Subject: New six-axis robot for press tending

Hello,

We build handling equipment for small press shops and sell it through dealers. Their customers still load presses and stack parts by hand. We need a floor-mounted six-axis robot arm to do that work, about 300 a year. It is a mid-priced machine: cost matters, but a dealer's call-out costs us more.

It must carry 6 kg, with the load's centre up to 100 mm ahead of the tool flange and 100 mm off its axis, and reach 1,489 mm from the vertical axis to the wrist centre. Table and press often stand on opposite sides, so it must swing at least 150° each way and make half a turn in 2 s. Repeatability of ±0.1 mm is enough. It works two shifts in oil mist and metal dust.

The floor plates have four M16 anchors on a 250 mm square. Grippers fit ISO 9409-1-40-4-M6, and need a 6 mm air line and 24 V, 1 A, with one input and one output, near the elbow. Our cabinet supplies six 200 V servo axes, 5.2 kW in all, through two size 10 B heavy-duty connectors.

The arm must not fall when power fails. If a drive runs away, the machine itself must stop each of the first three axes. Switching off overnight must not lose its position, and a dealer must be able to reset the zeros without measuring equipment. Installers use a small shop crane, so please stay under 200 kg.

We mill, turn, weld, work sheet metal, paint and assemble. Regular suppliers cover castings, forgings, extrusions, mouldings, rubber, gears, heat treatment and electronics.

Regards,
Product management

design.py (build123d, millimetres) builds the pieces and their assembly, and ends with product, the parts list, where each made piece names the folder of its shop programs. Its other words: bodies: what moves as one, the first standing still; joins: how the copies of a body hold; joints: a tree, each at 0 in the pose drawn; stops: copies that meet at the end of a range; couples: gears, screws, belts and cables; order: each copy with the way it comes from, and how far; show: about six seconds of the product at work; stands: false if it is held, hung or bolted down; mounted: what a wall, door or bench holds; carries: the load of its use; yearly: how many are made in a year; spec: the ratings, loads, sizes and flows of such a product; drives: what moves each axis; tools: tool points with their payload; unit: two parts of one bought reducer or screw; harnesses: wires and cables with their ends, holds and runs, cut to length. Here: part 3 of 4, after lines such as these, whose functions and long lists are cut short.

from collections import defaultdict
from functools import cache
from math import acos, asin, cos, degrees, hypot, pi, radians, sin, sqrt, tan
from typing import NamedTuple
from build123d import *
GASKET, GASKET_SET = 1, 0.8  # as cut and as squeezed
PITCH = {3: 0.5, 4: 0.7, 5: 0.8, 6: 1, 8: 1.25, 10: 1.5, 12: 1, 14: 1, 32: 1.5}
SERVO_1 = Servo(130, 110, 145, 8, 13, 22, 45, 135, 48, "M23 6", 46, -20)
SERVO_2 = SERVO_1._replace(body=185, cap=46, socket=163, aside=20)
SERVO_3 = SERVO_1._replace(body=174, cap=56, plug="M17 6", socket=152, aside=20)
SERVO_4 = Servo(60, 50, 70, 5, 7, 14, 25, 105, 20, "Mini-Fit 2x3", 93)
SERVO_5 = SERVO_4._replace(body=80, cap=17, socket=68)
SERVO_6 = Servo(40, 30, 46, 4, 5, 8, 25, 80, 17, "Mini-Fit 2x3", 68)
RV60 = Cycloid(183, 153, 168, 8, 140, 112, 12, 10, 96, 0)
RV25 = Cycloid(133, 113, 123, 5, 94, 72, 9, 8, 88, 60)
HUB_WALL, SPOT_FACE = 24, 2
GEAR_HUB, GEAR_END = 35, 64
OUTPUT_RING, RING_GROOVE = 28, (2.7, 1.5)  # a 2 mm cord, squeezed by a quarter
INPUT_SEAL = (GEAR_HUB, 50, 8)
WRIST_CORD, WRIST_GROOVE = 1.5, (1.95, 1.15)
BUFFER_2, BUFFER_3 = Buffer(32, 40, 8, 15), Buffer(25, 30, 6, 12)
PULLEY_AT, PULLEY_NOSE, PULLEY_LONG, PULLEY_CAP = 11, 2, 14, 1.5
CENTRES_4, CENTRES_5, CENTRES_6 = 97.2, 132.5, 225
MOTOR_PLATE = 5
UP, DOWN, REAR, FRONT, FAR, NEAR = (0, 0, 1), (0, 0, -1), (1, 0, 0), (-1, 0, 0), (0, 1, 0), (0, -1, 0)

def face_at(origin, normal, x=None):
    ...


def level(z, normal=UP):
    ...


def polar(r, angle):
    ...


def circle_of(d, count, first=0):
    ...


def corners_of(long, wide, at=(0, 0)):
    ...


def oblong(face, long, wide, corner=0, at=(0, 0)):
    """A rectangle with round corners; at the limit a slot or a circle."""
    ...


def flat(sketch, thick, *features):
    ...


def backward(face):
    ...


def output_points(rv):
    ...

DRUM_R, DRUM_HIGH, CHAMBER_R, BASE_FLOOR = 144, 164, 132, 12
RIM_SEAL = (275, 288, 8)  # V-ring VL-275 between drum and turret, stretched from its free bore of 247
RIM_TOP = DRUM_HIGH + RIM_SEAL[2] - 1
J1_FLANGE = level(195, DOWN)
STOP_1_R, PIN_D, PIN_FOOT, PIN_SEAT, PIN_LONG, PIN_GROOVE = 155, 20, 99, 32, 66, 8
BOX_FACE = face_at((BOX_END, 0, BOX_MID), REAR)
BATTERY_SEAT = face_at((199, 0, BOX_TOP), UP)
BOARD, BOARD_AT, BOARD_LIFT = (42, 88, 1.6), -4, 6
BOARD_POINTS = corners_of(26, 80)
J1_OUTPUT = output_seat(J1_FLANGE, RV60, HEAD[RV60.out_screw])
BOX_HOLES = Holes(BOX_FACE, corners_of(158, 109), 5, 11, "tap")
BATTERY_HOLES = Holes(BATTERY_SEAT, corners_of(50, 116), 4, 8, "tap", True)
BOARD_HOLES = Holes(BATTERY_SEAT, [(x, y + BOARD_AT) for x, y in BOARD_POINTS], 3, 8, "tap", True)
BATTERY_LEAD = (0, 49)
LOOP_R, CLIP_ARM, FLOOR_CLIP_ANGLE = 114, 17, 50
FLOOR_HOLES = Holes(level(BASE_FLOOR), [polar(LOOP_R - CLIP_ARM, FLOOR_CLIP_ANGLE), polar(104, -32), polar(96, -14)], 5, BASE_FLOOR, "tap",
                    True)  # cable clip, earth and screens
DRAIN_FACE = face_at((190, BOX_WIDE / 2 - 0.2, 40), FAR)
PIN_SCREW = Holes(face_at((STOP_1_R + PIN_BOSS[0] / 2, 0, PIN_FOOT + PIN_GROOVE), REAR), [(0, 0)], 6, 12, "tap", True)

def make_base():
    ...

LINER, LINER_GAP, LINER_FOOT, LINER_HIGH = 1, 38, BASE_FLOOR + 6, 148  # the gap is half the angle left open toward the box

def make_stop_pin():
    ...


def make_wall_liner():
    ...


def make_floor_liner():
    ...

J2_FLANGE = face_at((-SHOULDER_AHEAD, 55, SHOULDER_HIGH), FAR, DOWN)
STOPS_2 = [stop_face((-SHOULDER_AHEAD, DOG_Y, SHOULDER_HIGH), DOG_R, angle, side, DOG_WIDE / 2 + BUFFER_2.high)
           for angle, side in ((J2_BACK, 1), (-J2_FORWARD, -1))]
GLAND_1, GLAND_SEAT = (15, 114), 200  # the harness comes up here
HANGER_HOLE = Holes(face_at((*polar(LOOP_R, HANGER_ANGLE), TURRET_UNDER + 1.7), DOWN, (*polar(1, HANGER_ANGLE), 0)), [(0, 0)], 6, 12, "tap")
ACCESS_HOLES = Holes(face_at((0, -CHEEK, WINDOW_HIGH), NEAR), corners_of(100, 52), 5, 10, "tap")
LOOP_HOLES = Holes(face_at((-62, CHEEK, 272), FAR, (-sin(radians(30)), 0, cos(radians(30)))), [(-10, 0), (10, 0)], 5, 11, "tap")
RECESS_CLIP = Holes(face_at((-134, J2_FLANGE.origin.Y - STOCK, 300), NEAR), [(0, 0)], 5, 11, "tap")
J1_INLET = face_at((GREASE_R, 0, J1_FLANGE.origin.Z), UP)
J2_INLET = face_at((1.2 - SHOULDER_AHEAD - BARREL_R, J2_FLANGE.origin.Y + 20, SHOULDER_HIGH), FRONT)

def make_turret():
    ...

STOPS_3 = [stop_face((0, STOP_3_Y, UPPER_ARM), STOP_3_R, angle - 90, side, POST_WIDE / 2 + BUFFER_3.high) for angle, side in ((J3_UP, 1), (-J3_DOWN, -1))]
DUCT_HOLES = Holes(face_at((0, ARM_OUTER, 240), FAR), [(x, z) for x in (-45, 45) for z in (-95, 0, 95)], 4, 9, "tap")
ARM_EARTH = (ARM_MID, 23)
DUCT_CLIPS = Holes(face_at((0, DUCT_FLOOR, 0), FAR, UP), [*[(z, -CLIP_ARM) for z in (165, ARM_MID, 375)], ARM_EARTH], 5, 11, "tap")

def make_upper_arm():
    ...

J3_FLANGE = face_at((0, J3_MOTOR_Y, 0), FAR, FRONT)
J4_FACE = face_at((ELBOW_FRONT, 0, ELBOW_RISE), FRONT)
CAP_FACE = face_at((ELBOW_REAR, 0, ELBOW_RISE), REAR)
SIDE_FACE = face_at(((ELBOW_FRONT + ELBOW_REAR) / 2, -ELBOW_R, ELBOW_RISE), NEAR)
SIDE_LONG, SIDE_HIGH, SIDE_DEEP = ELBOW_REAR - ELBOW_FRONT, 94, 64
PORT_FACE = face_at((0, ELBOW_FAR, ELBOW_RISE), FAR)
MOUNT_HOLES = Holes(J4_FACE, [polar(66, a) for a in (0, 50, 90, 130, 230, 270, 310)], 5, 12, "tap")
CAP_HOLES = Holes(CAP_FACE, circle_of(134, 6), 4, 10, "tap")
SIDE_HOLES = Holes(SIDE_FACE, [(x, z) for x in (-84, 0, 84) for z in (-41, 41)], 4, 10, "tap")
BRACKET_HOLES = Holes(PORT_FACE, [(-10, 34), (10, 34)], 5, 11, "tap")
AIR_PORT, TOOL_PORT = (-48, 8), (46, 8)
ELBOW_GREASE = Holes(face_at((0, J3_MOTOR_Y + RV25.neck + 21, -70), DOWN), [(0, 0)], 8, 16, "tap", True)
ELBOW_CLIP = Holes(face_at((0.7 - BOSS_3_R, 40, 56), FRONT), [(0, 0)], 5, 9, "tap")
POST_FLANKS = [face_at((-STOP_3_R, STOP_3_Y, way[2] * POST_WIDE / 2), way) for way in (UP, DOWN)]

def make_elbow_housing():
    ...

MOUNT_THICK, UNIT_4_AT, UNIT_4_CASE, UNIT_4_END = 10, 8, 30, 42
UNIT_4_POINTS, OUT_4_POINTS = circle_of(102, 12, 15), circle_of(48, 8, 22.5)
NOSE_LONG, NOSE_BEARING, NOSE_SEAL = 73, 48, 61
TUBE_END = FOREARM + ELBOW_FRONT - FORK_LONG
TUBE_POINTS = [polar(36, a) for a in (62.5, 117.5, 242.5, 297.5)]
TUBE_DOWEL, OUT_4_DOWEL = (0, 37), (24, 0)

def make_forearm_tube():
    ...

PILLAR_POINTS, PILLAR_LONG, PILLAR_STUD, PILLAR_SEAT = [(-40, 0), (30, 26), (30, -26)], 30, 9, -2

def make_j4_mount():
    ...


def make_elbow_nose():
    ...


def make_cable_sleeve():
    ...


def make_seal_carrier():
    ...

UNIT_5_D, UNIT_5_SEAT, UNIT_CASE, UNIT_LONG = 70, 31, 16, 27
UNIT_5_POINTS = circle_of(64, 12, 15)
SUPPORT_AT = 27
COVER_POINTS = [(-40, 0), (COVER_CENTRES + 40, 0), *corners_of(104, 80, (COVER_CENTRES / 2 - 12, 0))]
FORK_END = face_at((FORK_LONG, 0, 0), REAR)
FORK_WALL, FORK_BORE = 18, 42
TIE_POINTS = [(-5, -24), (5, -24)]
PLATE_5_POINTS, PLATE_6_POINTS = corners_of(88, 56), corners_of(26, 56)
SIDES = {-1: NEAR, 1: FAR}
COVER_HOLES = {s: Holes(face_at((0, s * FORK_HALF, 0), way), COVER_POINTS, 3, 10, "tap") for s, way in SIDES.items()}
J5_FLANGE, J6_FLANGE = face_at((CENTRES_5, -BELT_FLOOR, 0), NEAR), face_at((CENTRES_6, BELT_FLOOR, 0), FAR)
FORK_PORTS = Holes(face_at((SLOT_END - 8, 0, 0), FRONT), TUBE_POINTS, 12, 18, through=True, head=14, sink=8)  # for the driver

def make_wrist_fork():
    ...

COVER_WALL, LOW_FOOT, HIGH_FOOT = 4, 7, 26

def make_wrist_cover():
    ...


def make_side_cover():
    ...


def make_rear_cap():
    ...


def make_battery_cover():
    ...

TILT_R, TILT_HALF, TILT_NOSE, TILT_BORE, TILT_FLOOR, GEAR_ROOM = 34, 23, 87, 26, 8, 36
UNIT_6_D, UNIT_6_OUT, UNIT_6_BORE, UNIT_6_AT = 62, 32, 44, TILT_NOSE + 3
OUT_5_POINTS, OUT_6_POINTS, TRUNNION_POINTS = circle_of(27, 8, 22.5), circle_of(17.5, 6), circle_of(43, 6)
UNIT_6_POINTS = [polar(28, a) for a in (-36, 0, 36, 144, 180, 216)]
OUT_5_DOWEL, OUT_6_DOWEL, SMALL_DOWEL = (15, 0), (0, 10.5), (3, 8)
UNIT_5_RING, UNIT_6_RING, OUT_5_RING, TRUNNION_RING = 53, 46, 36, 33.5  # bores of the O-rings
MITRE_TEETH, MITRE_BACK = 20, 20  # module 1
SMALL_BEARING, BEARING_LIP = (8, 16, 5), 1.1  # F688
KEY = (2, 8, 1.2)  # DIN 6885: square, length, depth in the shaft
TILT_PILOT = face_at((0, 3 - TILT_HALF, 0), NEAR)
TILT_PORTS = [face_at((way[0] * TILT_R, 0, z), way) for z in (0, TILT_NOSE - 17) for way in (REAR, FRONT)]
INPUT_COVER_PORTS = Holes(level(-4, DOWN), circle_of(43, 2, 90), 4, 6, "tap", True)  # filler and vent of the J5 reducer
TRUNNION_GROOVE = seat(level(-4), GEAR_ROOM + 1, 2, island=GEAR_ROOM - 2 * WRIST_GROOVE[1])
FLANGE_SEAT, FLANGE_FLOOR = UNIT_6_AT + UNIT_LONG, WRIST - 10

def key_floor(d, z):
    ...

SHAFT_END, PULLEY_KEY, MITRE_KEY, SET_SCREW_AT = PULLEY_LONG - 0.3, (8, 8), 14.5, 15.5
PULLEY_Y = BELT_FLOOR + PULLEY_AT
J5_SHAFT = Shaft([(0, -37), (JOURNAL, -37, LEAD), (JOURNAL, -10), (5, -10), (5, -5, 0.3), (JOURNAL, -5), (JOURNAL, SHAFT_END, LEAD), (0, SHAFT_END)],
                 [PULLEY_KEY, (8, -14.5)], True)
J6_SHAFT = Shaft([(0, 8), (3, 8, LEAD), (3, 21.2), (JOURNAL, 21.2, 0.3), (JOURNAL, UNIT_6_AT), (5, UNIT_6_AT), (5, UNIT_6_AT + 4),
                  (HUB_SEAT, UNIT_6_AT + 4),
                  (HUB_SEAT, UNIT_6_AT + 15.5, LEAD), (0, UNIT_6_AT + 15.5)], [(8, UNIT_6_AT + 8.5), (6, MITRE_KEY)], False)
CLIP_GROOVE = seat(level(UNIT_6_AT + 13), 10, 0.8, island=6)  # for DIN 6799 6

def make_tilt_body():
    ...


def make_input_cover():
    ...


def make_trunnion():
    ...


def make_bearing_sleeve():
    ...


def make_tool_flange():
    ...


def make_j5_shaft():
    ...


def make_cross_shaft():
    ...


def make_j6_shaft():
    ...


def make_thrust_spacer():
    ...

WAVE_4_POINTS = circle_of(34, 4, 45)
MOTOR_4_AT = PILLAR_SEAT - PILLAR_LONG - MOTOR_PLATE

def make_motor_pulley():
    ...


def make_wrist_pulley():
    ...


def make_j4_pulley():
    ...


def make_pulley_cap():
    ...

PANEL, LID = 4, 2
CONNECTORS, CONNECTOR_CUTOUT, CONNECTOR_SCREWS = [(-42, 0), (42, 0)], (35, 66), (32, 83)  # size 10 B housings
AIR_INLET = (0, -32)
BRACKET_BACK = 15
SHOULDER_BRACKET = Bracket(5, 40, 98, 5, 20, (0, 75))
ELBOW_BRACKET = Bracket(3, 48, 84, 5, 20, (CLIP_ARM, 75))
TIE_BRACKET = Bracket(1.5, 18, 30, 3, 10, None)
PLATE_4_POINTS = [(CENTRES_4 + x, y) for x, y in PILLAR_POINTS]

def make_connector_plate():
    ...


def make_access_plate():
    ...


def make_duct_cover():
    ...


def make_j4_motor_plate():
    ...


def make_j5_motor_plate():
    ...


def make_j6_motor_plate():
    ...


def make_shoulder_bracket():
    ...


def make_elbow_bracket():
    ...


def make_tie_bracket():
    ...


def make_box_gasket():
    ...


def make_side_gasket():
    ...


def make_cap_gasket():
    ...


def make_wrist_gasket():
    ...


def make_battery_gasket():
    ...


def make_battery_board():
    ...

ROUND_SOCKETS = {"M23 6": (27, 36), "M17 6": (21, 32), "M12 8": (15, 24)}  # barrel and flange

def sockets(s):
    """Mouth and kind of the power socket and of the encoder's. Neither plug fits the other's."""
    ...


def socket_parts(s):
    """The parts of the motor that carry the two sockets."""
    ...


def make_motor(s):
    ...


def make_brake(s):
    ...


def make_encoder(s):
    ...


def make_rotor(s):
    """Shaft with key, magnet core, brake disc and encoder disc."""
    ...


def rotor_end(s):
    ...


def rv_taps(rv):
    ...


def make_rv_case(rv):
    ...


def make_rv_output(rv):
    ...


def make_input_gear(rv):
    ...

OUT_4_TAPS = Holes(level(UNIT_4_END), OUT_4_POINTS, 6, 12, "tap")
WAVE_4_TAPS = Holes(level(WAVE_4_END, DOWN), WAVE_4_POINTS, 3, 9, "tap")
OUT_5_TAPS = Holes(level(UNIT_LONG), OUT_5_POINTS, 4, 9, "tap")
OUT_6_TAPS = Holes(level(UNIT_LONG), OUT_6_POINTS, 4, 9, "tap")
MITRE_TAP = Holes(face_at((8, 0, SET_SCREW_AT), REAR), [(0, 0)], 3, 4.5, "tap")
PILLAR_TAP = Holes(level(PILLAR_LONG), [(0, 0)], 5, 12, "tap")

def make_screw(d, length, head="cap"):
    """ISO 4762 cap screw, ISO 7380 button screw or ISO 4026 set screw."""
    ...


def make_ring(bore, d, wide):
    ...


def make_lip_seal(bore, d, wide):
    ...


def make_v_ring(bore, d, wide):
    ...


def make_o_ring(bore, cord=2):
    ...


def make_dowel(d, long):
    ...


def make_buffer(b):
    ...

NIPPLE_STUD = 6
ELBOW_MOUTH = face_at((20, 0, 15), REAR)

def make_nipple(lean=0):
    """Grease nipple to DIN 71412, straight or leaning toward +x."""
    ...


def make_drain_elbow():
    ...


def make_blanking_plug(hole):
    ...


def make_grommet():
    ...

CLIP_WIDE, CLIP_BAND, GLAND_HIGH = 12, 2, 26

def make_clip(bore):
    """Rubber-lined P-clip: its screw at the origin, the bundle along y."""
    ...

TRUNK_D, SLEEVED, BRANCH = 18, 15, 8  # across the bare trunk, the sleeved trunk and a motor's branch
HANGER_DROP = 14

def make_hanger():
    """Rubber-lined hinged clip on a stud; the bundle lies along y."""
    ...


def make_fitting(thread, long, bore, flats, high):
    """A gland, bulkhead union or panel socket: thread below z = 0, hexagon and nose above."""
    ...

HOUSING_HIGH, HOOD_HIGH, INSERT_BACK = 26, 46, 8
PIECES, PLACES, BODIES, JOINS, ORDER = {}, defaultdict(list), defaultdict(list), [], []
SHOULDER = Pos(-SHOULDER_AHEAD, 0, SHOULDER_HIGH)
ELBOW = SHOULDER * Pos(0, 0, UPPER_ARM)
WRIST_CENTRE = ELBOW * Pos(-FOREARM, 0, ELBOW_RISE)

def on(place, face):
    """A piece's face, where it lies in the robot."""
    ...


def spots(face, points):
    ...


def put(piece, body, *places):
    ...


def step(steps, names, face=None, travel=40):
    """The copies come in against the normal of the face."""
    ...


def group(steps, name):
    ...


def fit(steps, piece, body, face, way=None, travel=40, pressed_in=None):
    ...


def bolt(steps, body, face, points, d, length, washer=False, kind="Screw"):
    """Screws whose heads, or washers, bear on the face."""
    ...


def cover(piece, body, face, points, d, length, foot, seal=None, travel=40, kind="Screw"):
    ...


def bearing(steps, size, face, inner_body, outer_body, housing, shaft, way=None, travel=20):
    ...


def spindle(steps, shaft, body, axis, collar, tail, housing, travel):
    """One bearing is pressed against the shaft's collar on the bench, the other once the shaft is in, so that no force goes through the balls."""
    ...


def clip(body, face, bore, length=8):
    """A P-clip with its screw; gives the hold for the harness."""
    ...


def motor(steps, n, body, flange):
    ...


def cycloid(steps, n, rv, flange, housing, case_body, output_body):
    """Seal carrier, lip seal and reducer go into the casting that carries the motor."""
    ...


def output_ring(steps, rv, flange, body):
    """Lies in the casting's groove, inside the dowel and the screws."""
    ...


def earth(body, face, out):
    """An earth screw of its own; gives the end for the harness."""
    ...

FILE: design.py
def output_screws(rv, flange, body, outlet="Grease plug"):
    """On the aluminium arm the heads bear on washers."""
    behind = flange.offset(rv.neck + rv.end + HUB_WALL)
    bolt(ORDER, body, behind, output_points(rv), rv.out_screw, 40, washer=body == "arm")
    fit(ORDER, outlet, body, behind.offset(SPOT_FACE), travel=20)


def wrist_ring(steps, bore, body, face):
    """An O-ring in its groove in the face."""
    fit(steps, f"O-ring {bore}", body, face.offset(-WRIST_GROOVE[1] / 2), travel=10)


def wrist_unit(n, case_body, output_body, case, output, ring, dowel):
    """A strain wave unit gets its O-ring and dowel on the bench."""
    unit = group(ORDER, f"J{n} reducer")
    _, flexspline = step(unit, put(f"J{n} reducer case", case_body, case) + put(f"J{n} flexspline", output_body, output))
    wrist_ring(unit, ring, case_body, backward(case))
    fit(unit, "Small dowel", output_body, spots(output.offset(UNIT_LONG - 5.2), [dowel])[0], travel=10, pressed_in=flexspline)
    return unit


def main_motor(n, servo, rv, flange, body, path=None):
    drive = group(ORDER, f"J{n} drive")
    motor(drive, n, body, flange)
    fit(drive, f"J{n} input gear", f"rotor {n}", flange, travel=50)
    fit(drive, "Sealing ring", f"rotor {n}", flange.offset(GEAR_END + rv.neck))
    bolt(drive, f"rotor {n}", flange.offset(GEAR_END + rv.neck + 1), [(0, 0)], 6, 30 + rv.neck)
    ORDER.append({"put": [f"@J{n} drive"], **({"path": path} if path else {"from": list(-flange.z_dir), "travel": 290})})
    bolt(ORDER, body, backward(flange).offset(servo.flange), circle_of(servo.circle, 4, 45), servo.screw, 25)


def pulley_cap(steps, body, face):
    fit(steps, "Pulley cap", body, face.offset(PULLEY_LONG), travel=10)
    bolt(steps, body, face.offset(PULLEY_LONG + PULLEY_CAP), [(0, 0)], 3, 8, kind="Button screw")


def belt_motor(n, servo, flange, body):
    """Motor, plate and pulley are built on the bench."""
    drive = group(ORDER, f"J{n} drive")
    motor(drive, n, body, flange)
    fit(drive, f"J{n} motor plate", body, flange)
    bolt(drive, body, backward(flange).offset(servo.flange), circle_of(servo.circle, 4, 45), servo.screw, servo.flange + MOTOR_PLATE)
    return drive, fit(drive, "Motor pulley" if servo.shaft == 14 else "Wrist pulley", f"rotor {n}", flange.offset(PULLEY_AT))


def angle(steps, piece, b, body, holes, web, length):
    """A bracket over two screw holes, its web on the side given."""
    place = Plane(holes.origin + Vector(web) * BRACKET_BACK, x_dir=web, z_dir=holes.z_dir)
    name = fit(steps, piece, body, place, travel=20)
    bolt(steps, body, place.offset(b.thick), [(-BRACKET_BACK, s * b.pitch / 2) for s in (1, -1)], b.screw, length)
    return name, place


def tie(steps, body, face):
    name, place = angle(steps, "Tie bracket", TIE_BRACKET, body, face.shift_origin(face.origin + Vector(0, 0, TIE_POINTS[0][1])), UP, 6)
    return {"tie": name, "at": list(place.from_local_coords((6.5, 0, 21))), "along": list(face.z_dir)}


def key(steps, body, shaft, axis, at):
    fit(steps, "Key", body, on(axis, key_floor(*at)), travel=5, pressed_in=shaft)


def mitre_gear(steps, body, shaft, apex):
    """The key drives; the set screw over it keeps the gear against its shim."""
    fit(steps, "Shim", body, apex.offset(MITRE_BACK), backward(apex), 20)
    key(steps, body, shaft, apex, (6, MITRE_KEY))
    fit(steps, "Mitre gear", body, apex, backward(apex), 20)
    bolt(steps, body, on(apex, key_floor(6, SET_SCREW_AT).offset(KEY[0] + 4)), [(0, 0)], 3, 4, kind="Set screw")


# All screws are set with thread locker and the grease plugs with thread sealant
HOLDS, ENDS = {}, {}

# base and J1
step(ORDER, put("Base", "base", Plane.XY))
fit(ORDER, "Stop pin", "base", face_at((STOP_1_R, 0, PIN_FOOT), UP), travel=80)
bolt(ORDER, "base", PIN_SCREW.face, [(0, 0)], 6, 12, kind="Set screw")
for piece, z in (("Floor liner", BASE_FLOOR), ("Wall liner", LINER_FOOT)):
    JOINS.append([fit(ORDER, piece, "base", level(z), travel=RIM_TOP), "Base-1", "glue"])
fit(ORDER, "Grommet", "base", spots(BATTERY_SEAT, [BATTERY_LEAD])[0], travel=20)
fit(ORDER, "Drain union", "base", DRAIN_FACE)
fit(ORDER, "Drain plug", "base", DRAIN_FACE.offset(14), pressed_in="Drain union-1")
clip_at, earth_at, screens_at = spots(FLOOR_HOLES.face, FLOOR_HOLES.points)
HOLDS["floor"] = clip("base", face_at(clip_at.origin, UP, (*polar(1, FLOOR_CLIP_ANGLE), 0)), TRUNK_D)
ENDS["earth"], ENDS["screens"] = earth("base", earth_at, (*polar(1, 20), 0)), earth("base", screens_at, (*polar(1, 30), 0))
output_ring(ORDER, RV60, J1_FLANGE, "base")
fit(ORDER, "Rim seal", "base", level(DRUM_HIGH), travel=15, pressed_in="Base-1")
bench = group(ORDER, "turret")
step(bench, put("Turret", "turret", Plane.XY))
cycloid(bench, 1, RV60, J1_FLANGE, "Turret-1", "turret", "base")
HOLDS["hanger"] = {"by": fit(bench, "Hanger clip", "turret", HANGER_HOLE.face), "after": "@turret",
                   "at": list(HANGER_HOLE.face.offset(HANGER_DROP).origin), "along": list(HANGER_HOLE.face.y_dir)}
step(ORDER, ["@turret"], Plane.XY, 100)
output_screws(RV60, J1_FLANGE, "base", "Drain elbow")
GLAND_FACE = face_at((*GLAND_1, GLAND_SEAT), UP)
ORDER.append({"put": put("Turret gland", "turret", GLAND_FACE), "path": [[0, 0, 20], [14, -16, 0], [0, 0, 150]]})
HOLDS["turret"] = {"by": "Turret gland-1", "after": "Turret gland-1", "at": list(GLAND_FACE.offset(7).origin), "along": UP}
fit(ORDER, "Angled nipple", "turret", J1_INLET, travel=20)
fit(ORDER, "Grease nipple", "turret", J2_INLET, travel=20)
HOLDS["recess"] = clip("turret", face_at(RECESS_CLIP.face.origin, NEAR, UP), BRANCH)
main_motor(1, SERVO_1, RV60, J1_FLANGE, "turret", [[0, 0, 66], [40, 0, 26], [240, 0, 0]])

# J2 and the upper arm
cycloid(ORDER, 2, RV60, J2_FLANGE, "Turret-1", "turret", "arm")
main_motor(2, SERVO_2, RV60, J2_FLANGE, "turret")
_, web = angle(ORDER, "Shoulder bracket", SHOULDER_BRACKET, "turret", LOOP_HOLES.face, LOOP_HOLES.face.y_dir, 14)
HOLDS["shoulder"] = clip("turret", on(web, face_at((0, *SHOULDER_BRACKET.clip), REAR, UP)), SLEEVED)
for face in STOPS_2:
    fit(ORDER, "J2 bumper", "turret", face, travel=20)
bench = group(ORDER, "arm")
step(bench, put("Upper arm", "arm", SHOULDER))
output_ring(bench, RV60, J2_FLANGE, "arm")
step(ORDER, ["@arm"], J2_FLANGE, 80)
output_screws(RV60, J2_FLANGE, "arm")
for hold, at in zip(("duct low", "duct middle", "duct high"), spots(on(SHOULDER, DUCT_CLIPS.face), DUCT_CLIPS.points)):
    HOLDS[hold] = clip("arm", face_at(at.origin, FAR), SLEEVED)
ENDS["arm_earth"] = earth("arm", spots(on(SHOULDER, DUCT_CLIPS.face), [ARM_EARTH])[0], DOWN)

# J3
J3_AXIS, PORTS = on(ELBOW, J3_FLANGE), on(ELBOW, PORT_FACE)
output_ring(ORDER, RV25, J3_AXIS, "arm")
bench = group(ORDER, "elbow")
step(bench, put("Elbow housing", "elbow", ELBOW))
cycloid(bench, 3, RV25, J3_AXIS, "Elbow housing-1", "elbow", "arm")
for face in POST_FLANKS:
    fit(bench, "J3 bumper", "elbow", on(ELBOW, face), travel=15)
fit(bench, "Grease nipple", "elbow", on(ELBOW, ELBOW_GREASE.face), travel=20)
HOLDS["elbow"] = {"by": fit(bench, "Elbow gland", "elbow", PORTS), "after": "@elbow", "at": list(PORTS.offset(7).origin), "along": FAR}
AIR_OUT, TOOL_OUT = spots(PORTS, [AIR_PORT, TOOL_PORT])
fit(bench, "Air union", "elbow", AIR_OUT)
fit(bench, "Tool socket", "elbow", TOOL_OUT)

_, web = angle(bench, "Elbow bracket", ELBOW_BRACKET, "elbow", spots(PORTS, [(0, BRACKET_HOLES.points[0][1])])[0], UP, 12)
step(ORDER, ["@elbow"], backward(J3_AXIS), 100)
output_screws(RV25, J3_AXIS, "arm")
HOLDS["over elbow"] = clip("elbow", on(web, face_at((0, *ELBOW_BRACKET.clip), REAR, NEAR)), SLEEVED, 6)
HOLDS["elbow front"] = clip("elbow", on(ELBOW, face_at(ELBOW_CLIP.face.offset(0.1).origin, FRONT, DOWN)), BRANCH)
main_motor(3, SERVO_3, RV25, J3_AXIS, "elbow")

# J4
J4_AXIS = on(ELBOW, J4_FACE)
J4_BACK = backward(J4_AXIS)
J4_MOTOR, = spots(J4_AXIS.offset(MOTOR_4_AT), [(-CENTRES_4, 0)])
fit(ORDER, "J4 mount", "elbow", J4_AXIS)
bolt(ORDER, "elbow", J4_AXIS.offset(MOUNT_THICK), MOUNT_HOLES.points, 5, 20)
step(ORDER, [*put("J4 reducer case", "elbow", J4_AXIS), *put("J4 reducer output", "forearm", J4_AXIS), *put("J4 wave generator", "input 4", J4_AXIS)],
     J4_AXIS)
nose = group(ORDER, "nose")
step(nose, put("Elbow nose", "elbow", J4_AXIS))
bearing(nose, "6816", J4_AXIS.offset(NOSE_BEARING), "forearm", "elbow", "Elbow nose-1", "Forearm tube-1", J4_AXIS, 40)
fit(nose, "Nose seal", "elbow", backward(J4_AXIS.offset(NOSE_SEAL + 10)), J4_AXIS, pressed_in="Elbow nose-1")
bench = group(nose, "tube")
step(bench, put("Forearm tube", "forearm", J4_AXIS))
fit(bench, "Dowel", "forearm", spots(J4_AXIS.offset(UNIT_4_END - 8), [OUT_4_DOWEL])[0], J4_BACK, 20, "Forearm tube-1")
fit(bench, "Cable sleeve", "forearm", J4_AXIS.offset(UNIT_4_END + 10 - 80), J4_BACK, pressed_in="Forearm tube-1")
step(nose, ["@tube"], J4_AXIS, 110)  # under the press, with the inner ring on a hollow anvil that passes the nose's bore
step(ORDER, ["@nose"], J4_AXIS, 110)
bolt(ORDER, "elbow", J4_BACK.offset(4), UNIT_4_POINTS, 4, 45)
bolt(ORDER, "forearm", J4_AXIS.offset(UNIT_4_END + 10), OUT_4_POINTS, 6, 20, washer=True)
fit(ORDER, "J4 pulley", "input 4", J4_AXIS.offset(MOTOR_4_AT + PULLEY_AT), J4_BACK, 210)
bolt(ORDER, "input 4", J4_BACK.offset(-MOTOR_4_AT - PULLEY_AT), WAVE_4_POINTS, 3, 25)
ORDER.append({"put": put("J4 belt", "elbow", J4_MOTOR.offset(PULLEY_AT)), "in_place": "threaded"})  # slack, over the large pulley's flange
step(ORDER, put("Pillar", "elbow", *spots(J4_BACK.offset(-PILLAR_SEAT), PILLAR_POINTS)), J4_BACK, 210)
bench, PULLEY_4 = belt_motor(4, SERVO_4, J4_MOTOR, "elbow")
WRIST_HOLDS = {"barrel": tie(bench, "elbow", J4_BACK.offset(-MOTOR_4_AT))}
ORDER.append({"put": ["@J4 drive"], "path": [[PULLEY_LONG, 0, 0], [0, -130, 0]]})  # in through the window, then forward into the belt
bolt(ORDER, "elbow", backward(J4_MOTOR), PLATE_4_POINTS, 5, 14, washer=True)
pulley_cap(ORDER, "rotor 4", J4_MOTOR.offset(PULLEY_AT))

# wrist fork and J5
TUBE_TIP = on(WRIST_CENTRE, FORK_END)
fit(ORDER, "Dowel", "forearm", spots(J4_AXIS.offset(TUBE_END - 9), [TUBE_DOWEL])[0], travel=20, pressed_in="Forearm tube-1")
bench = group(ORDER, "fork")
step(bench, put("Wrist fork", "forearm", WRIST_CENTRE))
WRIST_HOLDS["wrist"] = tie(bench, "forearm", TUBE_TIP.offset(5))
step(ORDER, ["@fork"], J4_AXIS, 50)
bolt(ORDER, "forearm", J4_AXIS.offset(TUBE_END + FORK_WALL), TUBE_POINTS, 6, 35, washer=True)
for at in spots(on(WRIST_CENTRE, FORK_PORTS.face.offset(-FORK_PORTS.sink)), TUBE_POINTS):
    fit(ORDER, "Blanking plug", "forearm", at, travel=15, pressed_in="Wrist fork-1")
TILT = on(WRIST_CENTRE, face_at((0, 0, 0), FRONT, UP))
J5_UNIT = on(WRIST_CENTRE, face_at((0, -UNIT_5_SEAT - UNIT_CASE, 0), FAR))
J5_PULLEY, CROSS_PULLEY = (on(WRIST_CENTRE, face_at((0, s * PULLEY_Y, 0), way)) for s, way in SIDES.items())
J5_MOTOR, J6_MOTOR = on(WRIST_CENTRE, J5_FLANGE), on(WRIST_CENTRE, J6_FLANGE)
fit(ORDER, "Tilt body", "tilt", TILT, travel=100)
bearing(ORDER, "F688", on(TILT, backward(TILT_PILOT.offset(BEARING_LIP))), "input 5", "tilt", "Tilt body-1", "J5 shaft-1", travel=45)
wrist_ring(ORDER, OUT_5_RING, "tilt", on(TILT, TILT_PILOT))
wrist_unit(5, "forearm", "tilt", J5_UNIT, on(TILT, face_at((0, -UNIT_5_SEAT - UNIT_CASE, 0), FAR)), UNIT_5_RING, OUT_5_DOWEL)
step(ORDER, ["@J5 reducer"], J5_PULLEY)
bolt(ORDER, "tilt", on(TILT, face_at((0, 8 - TILT_HALF, 0), FAR)), OUT_5_POINTS, 4, 12)
bench = group(ORDER, "J5 input")
step(bench, put("J5 shaft", "input 5", J5_PULLEY))
key(bench, "input 5", "J5 shaft-1", J5_PULLEY, J5_SHAFT.keys[1])
fit(bench, "J5 wave generator", "input 5", J5_UNIT)
fit(bench, "Thrust spacer", "input 5", J5_UNIT.offset(13))
step(ORDER, ["@J5 input"], J5_PULLEY, 50)
bench = group(ORDER, "input cover")
step(bench, put("Input cover", "forearm", J5_UNIT))
bearing(bench, "F688", J5_PULLEY.offset(-5), "input 5", "forearm", "Input cover-1", "J5 shaft-1")
fit(bench, "J5 seal", "forearm", J5_UNIT.offset(-0.7), travel=10, pressed_in="Input cover-1")
bolt(bench, "forearm", on(J5_UNIT, INPUT_COVER_PORTS.face), INPUT_COVER_PORTS.points, 4, 6, kind="Button screw")
step(ORDER, ["@input cover"], J5_PULLEY)
bolt(ORDER, "forearm", backward(J5_UNIT).offset(4), UNIT_5_POINTS, 3, 25)
key(ORDER, "input 5", "J5 shaft-1", J5_PULLEY, PULLEY_KEY)
INPUT_PULLEY_5 = fit(ORDER, "Wrist pulley", "input 5", J5_PULLEY)

# J6
bench = group(ORDER, "J6 input")
step(bench, put("Bearing sleeve", "tilt", TILT))
spindle(bench, "J6 shaft", "input 6", TILT, backward(TILT.offset(UNIT_6_AT)), TILT.offset(MITRE_BACK + 1), "Bearing sleeve-1", 100)
key(bench, "input 6", "J6 shaft-1", TILT, J6_SHAFT.keys[0])
J6_UNIT = TILT.offset(UNIT_6_AT)
fit(bench, "J6 wave generator", "input 6", J6_UNIT)
JOINS.append([fit(bench, "E-clip", "input 6", on(TILT, CLIP_GROOVE.face), level(0, DOWN), 15), "J6 shaft-1", "snap"])
mitre_gear(bench, "input 6", "J6 shaft-1", TILT)
wrist_ring(ORDER, UNIT_6_RING, "tilt", TILT.offset(TILT_NOSE))
step(ORDER, ["@J6 input"], TILT, 100)
bench = wrist_unit(6, "tilt", "flange", J6_UNIT, J6_UNIT, UNIT_6_RING, OUT_6_DOWEL)
fit(bench, "Sealing cap", "flange", J6_UNIT.offset(UNIT_LONG - 0.5), travel=10, pressed_in="J6 flexspline-1")
step(ORDER, ["@J6 reducer"], TILT)
bolt(ORDER, "tilt", J6_UNIT.offset(UNIT_CASE), UNIT_6_POINTS, 3, 25)
fit(ORDER, "Tool flange", "flange", TILT)
bolt(ORDER, "flange", TILT.offset(FLANGE_FLOOR), OUT_6_POINTS, 4, 10)
CROSS_APEX = CROSS_PULLEY.offset(-PULLEY_Y)
TRUNNION = on(TILT, face_at((0, TILT_HALF, 0), FAR))
bench = group(ORDER, "trunnion")
step(bench, put("Trunnion", "tilt", TRUNNION))
bearing(bench, "6810", CROSS_APEX.offset(SUPPORT_AT), "tilt", "forearm", "Wrist fork-1", "Trunnion-1")
fit(bench, "Cross seal", "tilt", backward(CROSS_APEX.offset(MITRE_BACK + 13)), travel=20, pressed_in="Trunnion-1")
fit(bench, f"O-ring {TRUNNION_RING}", "tilt", on(TRUNNION, TRUNNION_GROOVE.face.offset(1)), backward(TRUNNION), 10)
spindle(bench, "Cross shaft", "cross shaft", CROSS_PULLEY, backward(CROSS_PULLEY.offset(-3)), CROSS_APEX.offset(MITRE_BACK + 1), "Trunnion-1", 60)
key(bench, "cross shaft", "Cross shaft-1", CROSS_PULLEY, PULLEY_KEY)
mitre_gear(bench, "cross shaft", "Cross shaft-1", CROSS_APEX)
step(ORDER, ["@trunnion"], CROSS_PULLEY, 60)
bolt(ORDER, "tilt", TRUNNION.offset(14), TRUNNION_POINTS, 3, 20)
INPUT_PULLEY_6 = fit(ORDER, "Wrist pulley", "cross shaft", CROSS_PULLEY)
for face in TILT_PORTS:
    fit(ORDER, "Grease plug", "tilt", on(TILT, face.offset(-0.5)), travel=20)

# wrist motors
MOTOR_PULLEYS = {}
for n, servo, flange, points in ((5, SERVO_5, J5_MOTOR, PLATE_5_POINTS), (6, SERVO_6, J6_MOTOR, PLATE_6_POINTS)):
    _, MOTOR_PULLEYS[n] = belt_motor(n, servo, flange, "forearm")
    step(ORDER, [f"@J{n} drive"], flange, 120)
    bolt(ORDER, "forearm", flange.offset(MOTOR_PLATE), points, 4, 14, washer=True)
for n, flange, driven, body in ((5, J5_MOTOR, J5_PULLEY, "input 5"), (6, J6_MOTOR, CROSS_PULLEY, "cross shaft")):
    fit(ORDER, f"J{n} belt", "forearm", face_at(flange.offset(PULLEY_AT).origin, tuple(flange.z_dir), FRONT))
    pulley_cap(ORDER, f"rotor {n}", flange.offset(PULLEY_AT))
    pulley_cap(ORDER, body, driven)

# connectors, battery board and covers
cover("Connector plate", "base", BOX_FACE, BOX_HOLES.points, 5, 12, PANEL, "Box gasket")
PANEL_FACE = BOX_FACE.offset(GASKET_SET + PANEL)
INLETS = spots(PANEL_FACE, CONNECTORS)
for name, at in zip(("Power", "Signal"), INLETS):
    step(ORDER, put(f"{name} housing", "base", at) + put(f"{name} insert", "base", at), at)
    bolt(ORDER, "base", at.offset(4), corners_of(*CONNECTOR_SCREWS), 4, 8)
    fit(ORDER, f"{name} hood", "base", at)
AIR_IN, = spots(PANEL_FACE, [AIR_INLET])
fit(ORDER, "Air union", "base", AIR_IN)
step(ORDER, put("Board spacer", "base", *spots(BATTERY_SEAT, BOARD_HOLES.points)), BATTERY_SEAT)
BOARD_FACE, = spots(BATTERY_SEAT.offset(BOARD_LIFT), [(0, BOARD_AT)])
cover("Battery board", "base", BOARD_FACE, BOARD_POINTS, 3, 14, BOARD[2])
cover("Battery cover", "base", BATTERY_SEAT, BATTERY_HOLES.points, 4, 35, HIGH_FOOT, "Battery gasket")
cover("Access plate", "turret", ACCESS_HOLES.face, ACCESS_HOLES.points, 5, 10, LID, kind="Button screw")
cover("Duct cover", "arm", on(SHOULDER, DUCT_HOLES.face), DUCT_HOLES.points, 4, 8, LID, kind="Button screw")
cover("Side cover", "elbow", on(ELBOW, SIDE_FACE), SIDE_HOLES.points, 4, 35, HIGH_FOOT, "Side gasket", 70)
cover("Rear cap", "elbow", on(ELBOW, CAP_FACE), CAP_HOLES.points, 4, 35, HIGH_FOOT, "Cap gasket")
for holes in COVER_HOLES.values():
    cover("Wrist cover", "forearm", on(WRIST_CENTRE, holes.face), COVER_POINTS, 3, 16, LOW_FOOT, "Wrist gasket")
# Below the J2 motor and above the J3 motor, on the side from which they come off
for body, carrier, face in (("turret", "Turret-1", spots(ACCESS_HOLES.face, [(-88, 23)])[0]),
                            ("elbow", "Side cover-1", on(ELBOW, SIDE_FACE.offset(GASKET_SET + SIDE_DEEP)))):
    JOINS.append([fit(ORDER, "Warning plate", body, face, travel=20), carrier, "glue"])

# ---------------------------------------------------------------- what each piece is
SILVER, TEAL = "#d3d1cd paint", "#4aa6b3 paint"
# Upper arm, elbow housing, forearm tube and wrist fork are solution treated, quenched and aged before they are machined
LINK_TEMPER = "temper T6 to ASTM B26"
for material, finish, names in (
        ("ductile iron", TEAL, ["Base"]),
        ("ductile iron", SILVER, ["Turret"]),
        ("aluminium A356", SILVER, ["Upper arm", "Elbow housing", "Forearm tube", "Wrist fork", "Battery cover"]),
        ("aluminium A356", TEAL, ["Side cover", "Rear cap", "Wrist cover"]),
        ("aluminium 6061-T6", SILVER, ["Elbow nose", "Tilt body"]),
        ("aluminium 6061-T6", "aluminium",
         ["J4 mount", "Seal carrier", "Input cover", "Bearing sleeve", "Motor pulley", "Wrist pulley", "J4 pulley"]),
        ("steel C45", "blackened steel", ["Trunnion", "J5 shaft", "Cross shaft", "J6 shaft", "Thrust spacer"]),
        ("alloy steel 42CrMo4", "nickel", ["Tool flange"]),
        ("structural steel S355", "blackened steel", ["Stop pin"]),
        ("PET", "white plastic", ["Wall liner", "Floor liner"]),
        ("acetal (POM)", "white plastic", ["Cable sleeve"]),
        ("mild steel S235", SILVER, ["Connector plate", "Shoulder bracket", "Elbow bracket"]),
        ("steel DC01", SILVER, ["Access plate", "Duct cover"]),
        ("steel DC01", "zinc steel", ["Tie bracket", "Pulley cap"]),
        ("mild steel S235", "zinc steel", ["J4 motor plate", "J5 motor plate", "J6 motor plate"]),
        ("rubber NBR", "black rubber", ["Box gasket", "Side gasket", "Cap gasket", "Wrist gasket", "Battery gasket"]),
        ("FR4", "green", ["Battery board"])):
    PIECES.update({name: {"folder": name.lower().replace(" ", "_"), "material": material, "finish": finish} for name in names})


def buy(piece, sold_as, grams, finish="steel", material="steel", taps=None, male=None):
    PIECES[piece] = {"bought": sold_as, "grams": grams, "finish": finish, "material": material}
    if taps:
        PIECES[piece]["threads"] = [{"male": False, "d": taps.d, "pitch": PITCH[taps.d], "from": list(at.origin),
                                     "to": list(at.offset(-taps.depth).origin)} for at in spots(taps.face, taps.points)]
    if male:
        PIECES[piece].setdefault("threads", []).append({"male": True, "d": male[0], "pitch": PITCH[male[0]], "from": [0, 0, 0], "to": [0, 0, -male[1]]})


SERVOS = {1: (SERVO_1, "1.5 kW 4.8 Nm", 7200, 8.5), 2: (SERVO_2, "2 kW 6.4 Nm", 10400, 10), 3: (SERVO_3, "1 kW 3.2 Nm", 7600, 6),
          4: (SERVO_4, "400 W 1.27 Nm", 1600, 2.6), 5: (SERVO_5, "200 W 0.64 Nm", 1150, 1.5),
          6: (SERVO_6, "100 W 0.32 Nm", 650, 1.1)}  # rating, grams, amps
for n, (servo, rating, grams, _) in SERVOS.items():
    sold_as = f"AC servo motor 200 V {rating}, 3000 rpm ({5000 if n < 4 else 6000} at most), frame {servo.frame}, with 24 V brake and absolute encoder"
    for part, share in (("motor", 0.55), ("brake", 0.2), ("encoder", 0.05)):
        buy(f"J{n} {part}", sold_as, round(share * grams), SILVER if n < 4 else "black paint")
    buy(f"J{n} rotor", sold_as, round(0.2 * grams), taps=rotor_end(servo))
for n, rv, size, grams in ((1, RV60, "60, 121:1", (2300, 6600, 220)), (2, RV60, "60, 121:1", (2300, 6600, 220)), (3, RV25, "25, 126:1", (1400, 2400, 600))):
    sold_as = f"sealed two-stage cycloidal reducer size {size}, closed output flange with {rv.out_count} M{rv.out_screw} on {rv.out_circle}"
    buy(f"J{n} reducer case", sold_as, grams[0])
    buy(f"J{n} reducer output", sold_as, grams[1], taps=rv_taps(rv))
    buy(f"J{n} input gear", sold_as, grams[2])
for n, sold_as, output, grams, taps in ((4, "hollow strain wave reducer size 25, 50:1, with crossed-roller bearing", "reducer output",
                                         (700, 520, 220), OUT_4_TAPS),
                                        (5, "flat strain wave reducer size 20, 80:1, with crossed-roller bearing", "flexspline", (330, 170, 100),
                                         OUT_5_TAPS),
                                        (6, "flat strain wave reducer size 17, 50:1, with crossed-roller bearing", "flexspline", (270, 120, 70),
                                         OUT_6_TAPS)):
    buy(f"J{n} reducer case", sold_as, grams[0])
    buy(f"J{n} {output}", sold_as, grams[1], taps=taps)
    buy(f"J{n} wave generator", sold_as, grams[2], taps=WAVE_4_TAPS if n == 4 else None)
for n, length in ((4, 330), (5, 375), (6, 560)):
    buy(f"J{n} belt", f"toothed belt HTD {length}-5M-9", round(length * 0.035), "black rubber", "rubber CR")
for size, sold_as, grams in (("F688", "flanged ball bearing F688-2RS C3 8x16x5", 4), ("6810", "ball bearing 6810-2RS 50x65x7", 52),
                             ("6816", "ball bearing 6816-2RS 80x100x10", 150)):
    buy(f"Bearing {size} inner", sold_as, grams / 2)
    buy(f"Bearing {size} outer", sold_as, grams / 2)
for bore in (BRANCH, TRUNK_D, SLEEVED):
    buy(f"Cable clip {bore}", f"rubber-lined P-clip DIN 3016 {bore} x 12", 10, "zinc steel")
for name, poles in (("Power", "three modules of 3 x 40 A and 4 x 10 A, and earth, 690 V"), ("Signal", "42 poles and earth, 250 V 10 A")):
    for part, grams, finish, material in (("housing", 130, SILVER, "aluminium A380"), ("insert", 70, "grey plastic", "PC"),
                                          ("hood", 210, SILVER, "aluminium A380")):
        buy(f"{name} {part}", f"heavy-duty connector size 10 B, {poles}, hood with M25 gland", grams, finish, material)
buy("Mitre gear", "hardened mitre gear module 1, 20 teeth, bore 6 with keyway", 18, taps=MITRE_TAP)
buy("Pillar", "hexagon standoff M5 x 30, 10 across flats, male and female", 19, "zinc steel", taps=PILLAR_TAP, male=(5, PILLAR_STUD))
buy("Rim seal", "V-ring seal VL-275 NBR", 30, "black rubber", "rubber NBR")
buy("J5 seal", "shaft seal 10x19x4 NBR", 1.5, "black rubber", "rubber NBR")
buy("Cross seal", "shaft seal 8x16x5 NBR", 1.5, "black rubber", "rubber NBR")
buy("Sealing cap", "sealing cap DIN 443 10", 1, "zinc steel")
buy("Input seal", "shaft seal 35x50x8 NBR", 14, "black rubber", "rubber NBR")
buy("Nose seal", "shaft seal 85x105x10 NBR", 45, "black rubber", "rubber NBR")
buy("Key", "parallel key DIN 6885 A 2x2x8", 0.3)
buy("Shim", "shim ring DIN 988 6x10x1", 0.4)
for n, b, grams in ((2, BUFFER_2, 42), (3, BUFFER_3, 22)):
    buy(f"J{n} bumper", f"polyurethane stop buffer {b.d} x {b.high}, 95 Shore A, on a steel foot with M{b.screw} stud", grams, "#d3d1cd plastic", "TPU",
        male=(b.screw, b.stud))
buy("Grease nipple", "grease nipple DIN 71412 A M8", 5, "zinc steel", male=(8, NIPPLE_STUD))
buy("Angled nipple", "grease nipple DIN 71412 B M8, 45 degrees", 8, "zinc steel", male=(8, NIPPLE_STUD))
buy("Drain elbow", "push-in swivel elbow for 8 mm hose, M8", 20, "nickel", "brass C360", male=(8, NIPPLE_STUD))
buy("Drain union", "push-in bulkhead union for 8 mm hose, M14x1", 20, "nickel", "brass C360", male=(14, 14))
buy("Drain plug", "blanking plug for an 8 mm push-in fitting", 0.5, "grey rubber", "rubber NBR")
buy("Hanger clip", f"rubber-lined hinged clip {TRUNK_D} with M6 stud", 18, "zinc steel", male=(6, 9))
buy("Washer M6", "hardened washer ISO 7092 6", 0.8)
buy("Blanking plug", "blanking plug for a 12 mm hole", 0.4, "grey rubber", "rubber NBR")
buy("Grommet", "grommet for a 16 mm hole in an 8 mm wall", 1.5, "black rubber", "rubber NBR")
buy("Warning plate", "aluminium plate 40 x 50 x 0.8, yellow, printed: J2 and J3 motors hold the arm. Prop or sling it, at any angle, before loosening them",
    4.3, "#f2c230 paint", "aluminium 6061-T6")
buy("Sealing ring", "sealing ring DIN 7603 A 6x10x1", 0.4, "copper", "copper")
buy("Lock washer", "serrated lock washer DIN 6798 A 5.3", 0.3, "zinc steel")
buy("Board spacer", "spacer 3.2x6x6", 0.2, "white plastic", "PA6")
buy("Turret gland", "split cable gland M32x1.5", 45, "grey plastic", "PA6", male=(32, 12))
buy("Elbow gland", "split cable gland M32x1.5", 35, "grey plastic", "PA6", male=(32, 12))
buy("Air union", "push-in bulkhead union for 6 mm hose, M14x1", 24, "nickel", "brass C360", male=(14, 26))
buy("Tool socket", "panel socket M12, 4 poles, with solder cups", 18, "nickel", "brass C360", male=(12, 24))
PIECES.update({"E-clip": {"bought": "DIN6799 6"}, "Dowel": {"bought": "ISO2338 6x16"}, "Grease plug": {"bought": "ISO4026 M8x8"},
               "Earth screw": {"bought": "ISO4762 M5x10", "finish": "zinc steel"},
               "Small dowel": {"bought": "ISO2338 3x8"}, **{f"Washer M{d}": {"bought": f"ISO7089 M{d}"} for d in (4, 5, 8, 10)},
               **{f"O-ring {bore}": {"bought": f"ORING {bore}x{WRIST_CORD}", "material": "rubber NBR"}
                  for bore in (UNIT_5_RING, UNIT_6_RING, OUT_5_RING, TRUNNION_RING)},
               **{f"O-ring {bore}": {"bought": f"ORING {bore}x2", "material": "rubber NBR"} for bore in (150, 110, OUTPUT_RING)}})


# ---------------------------------------------------------------- wiring
# The cabinet is left out. Its rails come in at the two connectors on the base:
#   X1: 200 V from six drives, and earth. J1 to J3 (8.5, 10 and 6 A; 26 A at most) have the 40 A contacts, J4 to J6 (2.6, 1.5 and 1.1 A;
#       8 A at most) the 10 A contacts.
#   X2: 5 V, 0.1 A, and an RS-485 pair for each encoder; 24 V from the brake relays, 0.9 A for J1 to J3 and 0.3 A for J4 to J6;
#       24 V, 1 A, and two signals for the tool socket; the screens' earth.
#   The battery board gives each encoder 3.6 V, behind a fuse. The cabinet fuses its own rails;
#   its stop button cuts the drives and the brake rail, which sets the brakes.
# Supply, data and battery of an encoder are three twisted pairs in one screen, which is earthed in the base and at the encoder.
# Outside the castings all wires lie in a closed polyurethane sleeve, with shrunk boots at the branches and plugs; they are potted in the glands.
# The forearm has a harness of its own, which is plugged in behind the elbow's rear cap.
ENDS |= {end: {"on": f"{name} housing-1", "drawn": f"{name} insert-1", "by": f"heavy-duty {poles}", "amps": amps,
               "at": list(at.offset(-INSERT_BACK).origin), "out": FRONT}
         for end, name, poles, amps, at in zip(("x1", "x2"), ("Power", "Signal"), (22, 43), (40, 10), INLETS)}
ENDS.update(battery={"board": "Battery board-1", "ref": "J1", "fitted_in_place": True},
            box={"by": "strip", "at": [128, 30, 40], "along": [-0.55, 0.8, -0.25]},
            earths={"by": "splice", "at": [150, -42, 34], "along": [-0.9, -0.3, -0.3]},
            drains={"by": "splice", "at": [150, -8, 28], "along": [-0.6, -0.8, 0]},
            air_in={"on": "Air union-2", "by": "fitting", "at": list(AIR_IN.offset(-26).origin), "out": FRONT},
            air_out={"on": "Air union-1", "by": "fitting", "at": list(AIR_OUT.offset(-26).origin), "out": NEAR, "after": "@elbow"},
            tool={"on": "Tool socket-1", "by": "solder", "at": list(TOOL_OUT.offset(-24).origin), "out": NEAR, "row": UP, "pitch": 2, "after": "@elbow"})
WRIST_ENDS, WRIST_PLUGS = {}, {"power": ("Mini-Fit 2x6", 22), "signal": ("Micro-Fit 2x7", -22)}
for end, (plug, z) in WRIST_PLUGS.items():
    pair = {"by": plug, "body": "elbow", "at": list(J4_AXIS.origin + (140, -20, z)), "row": FAR}
    ENDS[end], WRIST_ENDS[end] = {**pair, "out": REAR, "mates": f"Forearm.{end}"}, {**pair, "out": FRONT, "mates": f"Arm.{end}"}
WIRES = [["PE", "x1.22", "earths.1", "AWG14 PTFE flex green-yellow"], ["PE", "earths.1", "earth.1", "AWG14 PTFE flex green-yellow"],
         ["PE", "earths.1", "arm_earth.1", "AWG18 PTFE flex green-yellow"],
         ["screen", "x2.43", "drains.1", "AWG18 PTFE flex green"], ["screen", "drains.1", "screens.1", "AWG18 PTFE flex green"]]
CABLES = [{"kind": "PU hose 6x4", "d": 6, "from": "air_in", "to": "air_out"}]
WRIST_WIRES, WRIST_CABLES = [], []
PAIRS = {"5V": "red", "0V": "black", "D+": "blue", "D-": "violet", "BAT": "orange", "GND": "grey", "screen": "bare"}
ROUND_PINS = (1, 2, 6, 3, 4, 5)  # U, V, W, earth and brake in an M23 or M17 power plug of 5 + PE, whose third place is bonded to the shell


def encoder_cable(nets, start, first, end, last):
    return {"kind": "3x2x0.1 screened robot cable", "d": 3.8, "from": start, "to": end,
            "cores": [[net, str(first + pin), str(last + pin), colour, 0.1] for pin, (net, colour) in enumerate(zip(nets, PAIRS.values()), 1)]}


for n, flange in enumerate((J1_FLANGE, J2_FLANGE, J3_AXIS, J4_MOTOR, J5_MOTOR, J6_MOTOR), 1):
    servo, _, _, amps = SERVOS[n]
    for end, (mouth, plug), part in zip("me", sockets(servo), socket_parts(servo)):
        mouth = on(flange, mouth)
        (ENDS if n < 5 else WRIST_ENDS)[f"{end}{n}"] = {
            "on": f"J{n} {part}-1", "by": plug, "at": list(mouth.origin), "out": list(mouth.z_dir), **({"after": f"@J{n} drive"} if n < 5 else {}),
            **({"exit": FAR, "row": list(mouth.z_dir.cross(Vector(FAR)))} if n < 4 else {"row": list(mouth.x_dir)}),
            "fitted_in_place": plug == SERVO_1.plug}
    gauge, module = {1: 16, 2: 14, 3: 16}.get(n, 22), 7 * ((n - 1) % 3) + 3 * (n > 3)
    cores = [*[(f"J{n} {phase}", f"x1.{module + pin}", f"AWG{gauge} PTFE flex 600 V {colour}", amps)
               for pin, (phase, colour) in enumerate(zip("UVW", ("red", "white", "black")), 1)],
             ("PE", "earths.1", f"AWG{gauge} PTFE flex green-yellow", 0),
             *[(f"J{n} brake{pole}", f"x2.{22 + 2 * n + pin}", f"AWG24 PTFE flex 600 V {colour}", 0.9 if n < 4 else 0.3)
               for pin, (pole, colour) in enumerate(zip("+-", ("brown", "blue")), 1)]]
    nets = [*[f"J{n} {net}" for net in list(PAIRS)[:4]], f"BAT{n}", "GND", "screen"]
    sources = [*[f"x2.{4 * n - pin}" for pin in (3, 2, 1, 0)], f"battery.{2 * n - 1}", f"battery.{2 * n}", "drains.1"]
    WIRES += [[net, source, f"box.{7 * n - 7 + pin}", f"AWG26 PTFE flex {colour}", 0.1]
              for pin, (net, source, colour) in enumerate(zip(nets, sources, PAIRS.values()), 1)]
    pins = ROUND_PINS if servo.plug in ROUND_SOCKETS else range(1, 7)
    WIRES += [[net, source, f"m{n}.{pin}" if n < 5 else f"power.{6 * n - 30 + pin}", *wire] for pin, (net, source, *wire) in zip(pins, cores)]
    CABLES.append(encoder_cable(nets, "box", 7 * n - 7, *((f"e{n}", 0) if n < 5 else ("signal", 7 * n - 35))))
    if n > 4:
        WRIST_WIRES += [[net, f"power.{6 * n - 30 + pin}", f"m{n}.{pin}", *wire] for pin, (net, _, *wire) in enumerate(cores, 1)]
        WRIST_CABLES.append(encoder_cable(nets, "signal", 7 * n - 35, f"e{n}", 0))
ENDS["m1"].update(exit=UP, row=FAR)
WIRES += [[f"tool {net}", f"x2.{36 + pin}", f"tool.{pin}", f"AWG26 PTFE flex 600 V {colour}", 1]
          for pin, (net, colour) in enumerate(zip(("24V", "in", "0V", "out"), ("brown", "white", "blue", "black")), 1)]


def sleeved(*via):
    return {"via": list(via), "cover": "grey sleeve"}


def braided(*via):
    return {"via": list(via), "cover": "grey braid"}


HOLDS.update({"j1": {"at": [62, 92, 305], "along": [0.7, -0.55, 0.45]},
              "j2": {"at": [-172, -20, 326], "along": [0.15, -0.98, 0.1]},
              "j3": {"at": [-250, -65, 1066], "along": [-0.3, -0.92, -0.25]}})
# J1 rolls a U of loose, greased wires round the column, between the liners and the turret
LOOP_MID, LOOP_BEND, LOOP_TURN, LOOP_TRACK = 88, 64, 200, 120
J1_LOOP = [*[[*polar(LOOP_TRACK, turn), LOOP_MID - LOOP_BEND] for turn in (100, 135, 170)],
           *[[*polar(LOOP_TRACK, LOOP_TURN + degrees(ahead / LOOP_TRACK)), LOOP_MID + up] for ahead, up in circle_of(2 * LOOP_BEND, 8, -90)[:5]],
           *[[*polar(LOOP_TRACK, turn), LOOP_MID + LOOP_BEND] for turn in (170, 140)]]

RUNS = [
    ["x1", 160, "box"], ["x2", 135, "box"], ["air_in", 100, "box"], ["box", 90, "earths", 65, "earth"], ["box", 55, "drains", 65, "screens"],
    ["duct low", 100, "arm_earth"],
    braided("battery", 215, [199, 42, 168], [199, 49, 135], [195, 25, 90], [160, 0, 62], "box"),
    ["box", 84, "floor", 700, *J1_LOOP, "hanger", 90, "turret"],
    sleeved("turret", 125, "j1"), sleeved("j1", 120, "m1"), ["j1", 105, "e1"],
    sleeved("turret", 260, [5, 105, 280], [-40, 90, 312], [-95, 42, 320], "recess", 95, [-170, 25, 322], "j2"), sleeved("j2", 80, "m2"),
    ["j2", 150, "e2"],
    sleeved("turret", 225, [12, 122, 256], [4, 150, 270], [-4, 185, 250], [-14, 222, 246], "shoulder"),
    sleeved("shoulder", 385, [-140, 250, 440], "duct low", 106, "duct middle", 106, "duct high", 400, [-150, 245, 1045], [-150, 215, 1150],
            "over elbow", 69, "elbow"),
    sleeved("over elbow", 195, [-180, 128, 1160], [-218, 110, 1128], [-230, 78, 1095], "elbow front", 111, "j3"), sleeved("j3", 78, "m3"),
    ["j3", 148, "e3"],
    ["elbow", 135, [-174, 28, 1190], "air_out"], braided("elbow", 110, [-127, 35, 1171], "tool"),
    braided("elbow", 175, [-163, -35, 1182], "m4"), ["elbow", 180, [-165, -35, 1168], "e4"],
    *[braided("elbow", 210, [-135, 32, z], [-95, 28, z], [-72, 4, z], [-95, -20, z], end) for end in WRIST_PLUGS for z in ENDS[end]["at"][2:]]]
WRIST_RUNS = [
    ["power", 85, "barrel"], ["signal", 85, "barrel"], ["barrel", 460, [-270, 0, 1175], "wrist"],
    ["wrist", 85, "m6"], ["wrist", 85, "e6"], braided("wrist", 180, [-663, -5, 1146], "m5"), braided("wrist", 185, [-663, -10, 1203], "e5")]
DRAIN_MOUTH = on(J1_OUTPUT["grease"].face, ELBOW_MOUTH)
HARNESSES = [
    {"name": "Arm", "after": "Drain plug-1", "ends": ENDS, "holds": HOLDS, "runs": RUNS, "wires": WIRES, "cables": CABLES},
    {"name": "Forearm", "after": "@J4 drive", "ends": WRIST_ENDS, "holds": WRIST_HOLDS, "runs": WRIST_RUNS, "wires": WRIST_WIRES, "cables": WRIST_CABLES},
    {"name": "Drain", "after": "Drain elbow-1",
     "ends": {"deck": {"on": "Drain elbow-1", "by": "fitting", "at": list(DRAIN_MOUTH.origin), "out": list(DRAIN_MOUTH.z_dir)},
              "wall": {"on": "Drain union-1", "by": "fitting", "at": list(DRAIN_FACE.offset(-13).origin), "out": NEAR}},
     "holds": {}, "runs": [["deck", 230, [74, 0, 36], [150, 5, 38], "wall"]], "cables": [{"kind": "PU hose 8x6", "d": 8, "from": "deck", "to": "wall"}]}]


def copies(piece, shape):
    return [place * shape for place in PLACES[piece]]


if __name__ == "__main__":
    assembly = Compound(children=[
        *copies("Base", make_base()),  # Base
        *copies("Stop pin", make_stop_pin()),  # Stop pin
        *copies("Wall liner", make_wall_liner()),  # Wall liner
        *copies("Floor liner", make_floor_liner()),  # Floor liner
        *copies("Turret", make_turret()),  # Turret
        *copies("Seal carrier", make_seal_carrier()),  # Seal carrier
        *copies("Shoulder bracket", make_shoulder_bracket()),  # Shoulder bracket
        *copies("Upper arm", make_upper_arm()),  # Upper arm
        *copies("Elbow housing", make_elbow_housing()),  # Elbow housing
        *copies("Elbow bracket", make_elbow_bracket()),  # Elbow bracket
        *copies("J4 mount", make_j4_mount()),  # J4 mount
        *copies("Elbow nose", make_elbow_nose()),  # Elbow nose
        *copies("Forearm tube", make_forearm_tube()),  # Forearm tube
        *copies("Cable sleeve", make_cable_sleeve()),  # Cable sleeve
        *copies("J4 pulley", make_j4_pulley()),  # J4 pulley
        *copies("J4 motor plate", make_j4_motor_plate()),  # J4 motor plate
        *copies("Motor pulley", make_motor_pulley()),  # Motor pulley
        *copies("Pulley cap", make_pulley_cap()),  # Pulley cap
        *copies("Tie bracket", make_tie_bracket()),  # Tie bracket
        *copies("Wrist fork", make_wrist_fork()),  # Wrist fork
        *copies("Tilt body", make_tilt_body()),  # Tilt body
        *copies("J5 shaft", make_j5_shaft()),  # J5 shaft
        *copies("Thrust spacer", make_thrust_spacer()),  # Thrust spacer
        *copies("Input cover", make_input_cover()),  # Input cover
        *copies("Wrist pulley", make_wrist_pulley()),  # Wrist pulley
        *copies("Bearing sleeve", make_bearing_sleeve()),  # Bearing sleeve
        *copies("J6 shaft", make_j6_shaft()),  # J6 shaft
        *copies("Tool flange", make_tool_flange()),  # Tool flange
        *copies("Trunnion", make_trunnion()),  # Trunnion
        *copies("Cross shaft", make_cross_shaft()),  # Cross shaft
        *copies("J5 motor plate", make_j5_motor_plate()),  # J5 motor plate
        *copies("J6 motor plate", make_j6_motor_plate()),  # J6 motor plate
        *copies("Box gasket", make_box_gasket()),  # Box gasket
        *copies("Connector plate", make_connector_plate()),  # Connector plate
        *copies("Battery board", make_battery_board()),  # Battery board
        *copies("Battery gasket", make_battery_gasket()),  # Battery gasket
        *copies("Battery cover", make_battery_cover()),  # Battery cover
        *copies("Access plate", make_access_plate()),  # Access plate
        *copies("Duct cover", make_duct_cover()),  # Duct cover
        *copies("Side gasket", make_side_gasket()),  # Side gasket
        *copies("Side cover", make_side_cover()),  # Side cover
        *copies("Cap gasket", make_cap_gasket()),  # Cap gasket
        *copies("Rear cap", make_rear_cap()),  # Rear cap
        *copies("Wrist gasket", make_wrist_gasket()),  # Wrist gasket
        *copies("Wrist cover", make_wrist_cover()),  # Wrist cover
        *copies("Cable clip 18", make_clip(TRUNK_D)),  # Cable clip 18
        *copies("Hanger clip", make_hanger()),  # Hanger clip
        *copies("Rim seal", make_v_ring(*RIM_SEAL)),  # Rim seal
        *copies("Drain elbow", make_drain_elbow()),  # Drain elbow
        *copies("Drain union", make_fitting(14, 14, 8, 17, 14)),  # Drain union
        *copies("Drain plug", make_blanking_plug(8)),  # Drain plug
        *copies("Lock washer", make_ring(5.3, 10, 1)),  # Lock washer
        *copies("Earth screw", make_screw(5, 10)),  # Earth screw
        *copies("Grommet", make_grommet()),  # Grommet
        *copies("Warning plate", flat(oblong(Plane.XY, 40, 50, 3), 0.8)),  # Warning plate
        *copies("O-ring 28", make_o_ring(28)),  # O-ring 28
        *copies("Input seal", make_lip_seal(*INPUT_SEAL)),  # Input seal
        *copies("J1 reducer case", make_rv_case(RV60)),  # J1 reducer case
        *copies("J1 reducer output", make_rv_output(RV60)),  # J1 reducer output
        *copies("O-ring 150", make_o_ring(150)),  # O-ring 150
        *copies("Dowel", make_dowel(6, 16)),  # Dowel
        *copies("Small dowel", make_dowel(*SMALL_DOWEL)),  # Small dowel
        *copies("J2 bumper", make_buffer(BUFFER_2)),  # J2 bumper
        *copies("J3 bumper", make_buffer(BUFFER_3)),  # J3 bumper
        *copies("Grease nipple", make_nipple()),  # Grease nipple
        *copies("Angled nipple", make_nipple(45)),  # Angled nipple
        *copies("Grease plug", make_screw(8, 8, "none")),  # Grease plug
        *copies("Turret gland", make_fitting(32, 12, TRUNK_D, 36, GLAND_HIGH)),  # Turret gland
        *copies("Cable clip 8", make_clip(BRANCH)),  # Cable clip 8
        *copies("J1 motor", make_motor(SERVO_1)),  # J1 motor
        *copies("J1 brake", make_brake(SERVO_1)),  # J1 brake
        *copies("J1 encoder", make_encoder(SERVO_1)),  # J1 encoder
        *copies("J1 rotor", make_rotor(SERVO_1)),  # J1 rotor
        *copies("J1 input gear", make_input_gear(RV60)),  # J1 input gear
        *copies("Sealing ring", make_ring(6.2, 10, 1)),  # Sealing ring
        *copies("J2 reducer case", make_rv_case(RV60)),  # J2 reducer case
        *copies("J2 reducer output", make_rv_output(RV60)),  # J2 reducer output
        *copies("J2 motor", make_motor(SERVO_2)),  # J2 motor
        *copies("J2 brake", make_brake(SERVO_2)),  # J2 brake
        *copies("J2 encoder", make_encoder(SERVO_2)),  # J2 encoder
        *copies("J2 rotor", make_rotor(SERVO_2)),  # J2 rotor
        *copies("J2 input gear", make_input_gear(RV60)),  # J2 input gear
        *copies("Cable clip 15", make_clip(SLEEVED)),  # Cable clip 15
        *copies("J3 reducer case", make_rv_case(RV25)),  # J3 reducer case
        *copies("J3 reducer output", make_rv_output(RV25)),  # J3 reducer output
        *copies("O-ring 110", make_o_ring(110)),  # O-ring 110
        *copies("Elbow gland", make_fitting(32, 12, SLEEVED - 2, 36, GLAND_HIGH)),  # Elbow gland
        *copies("Air union", make_fitting(14, 26, 6, 17, 14)),  # Air union
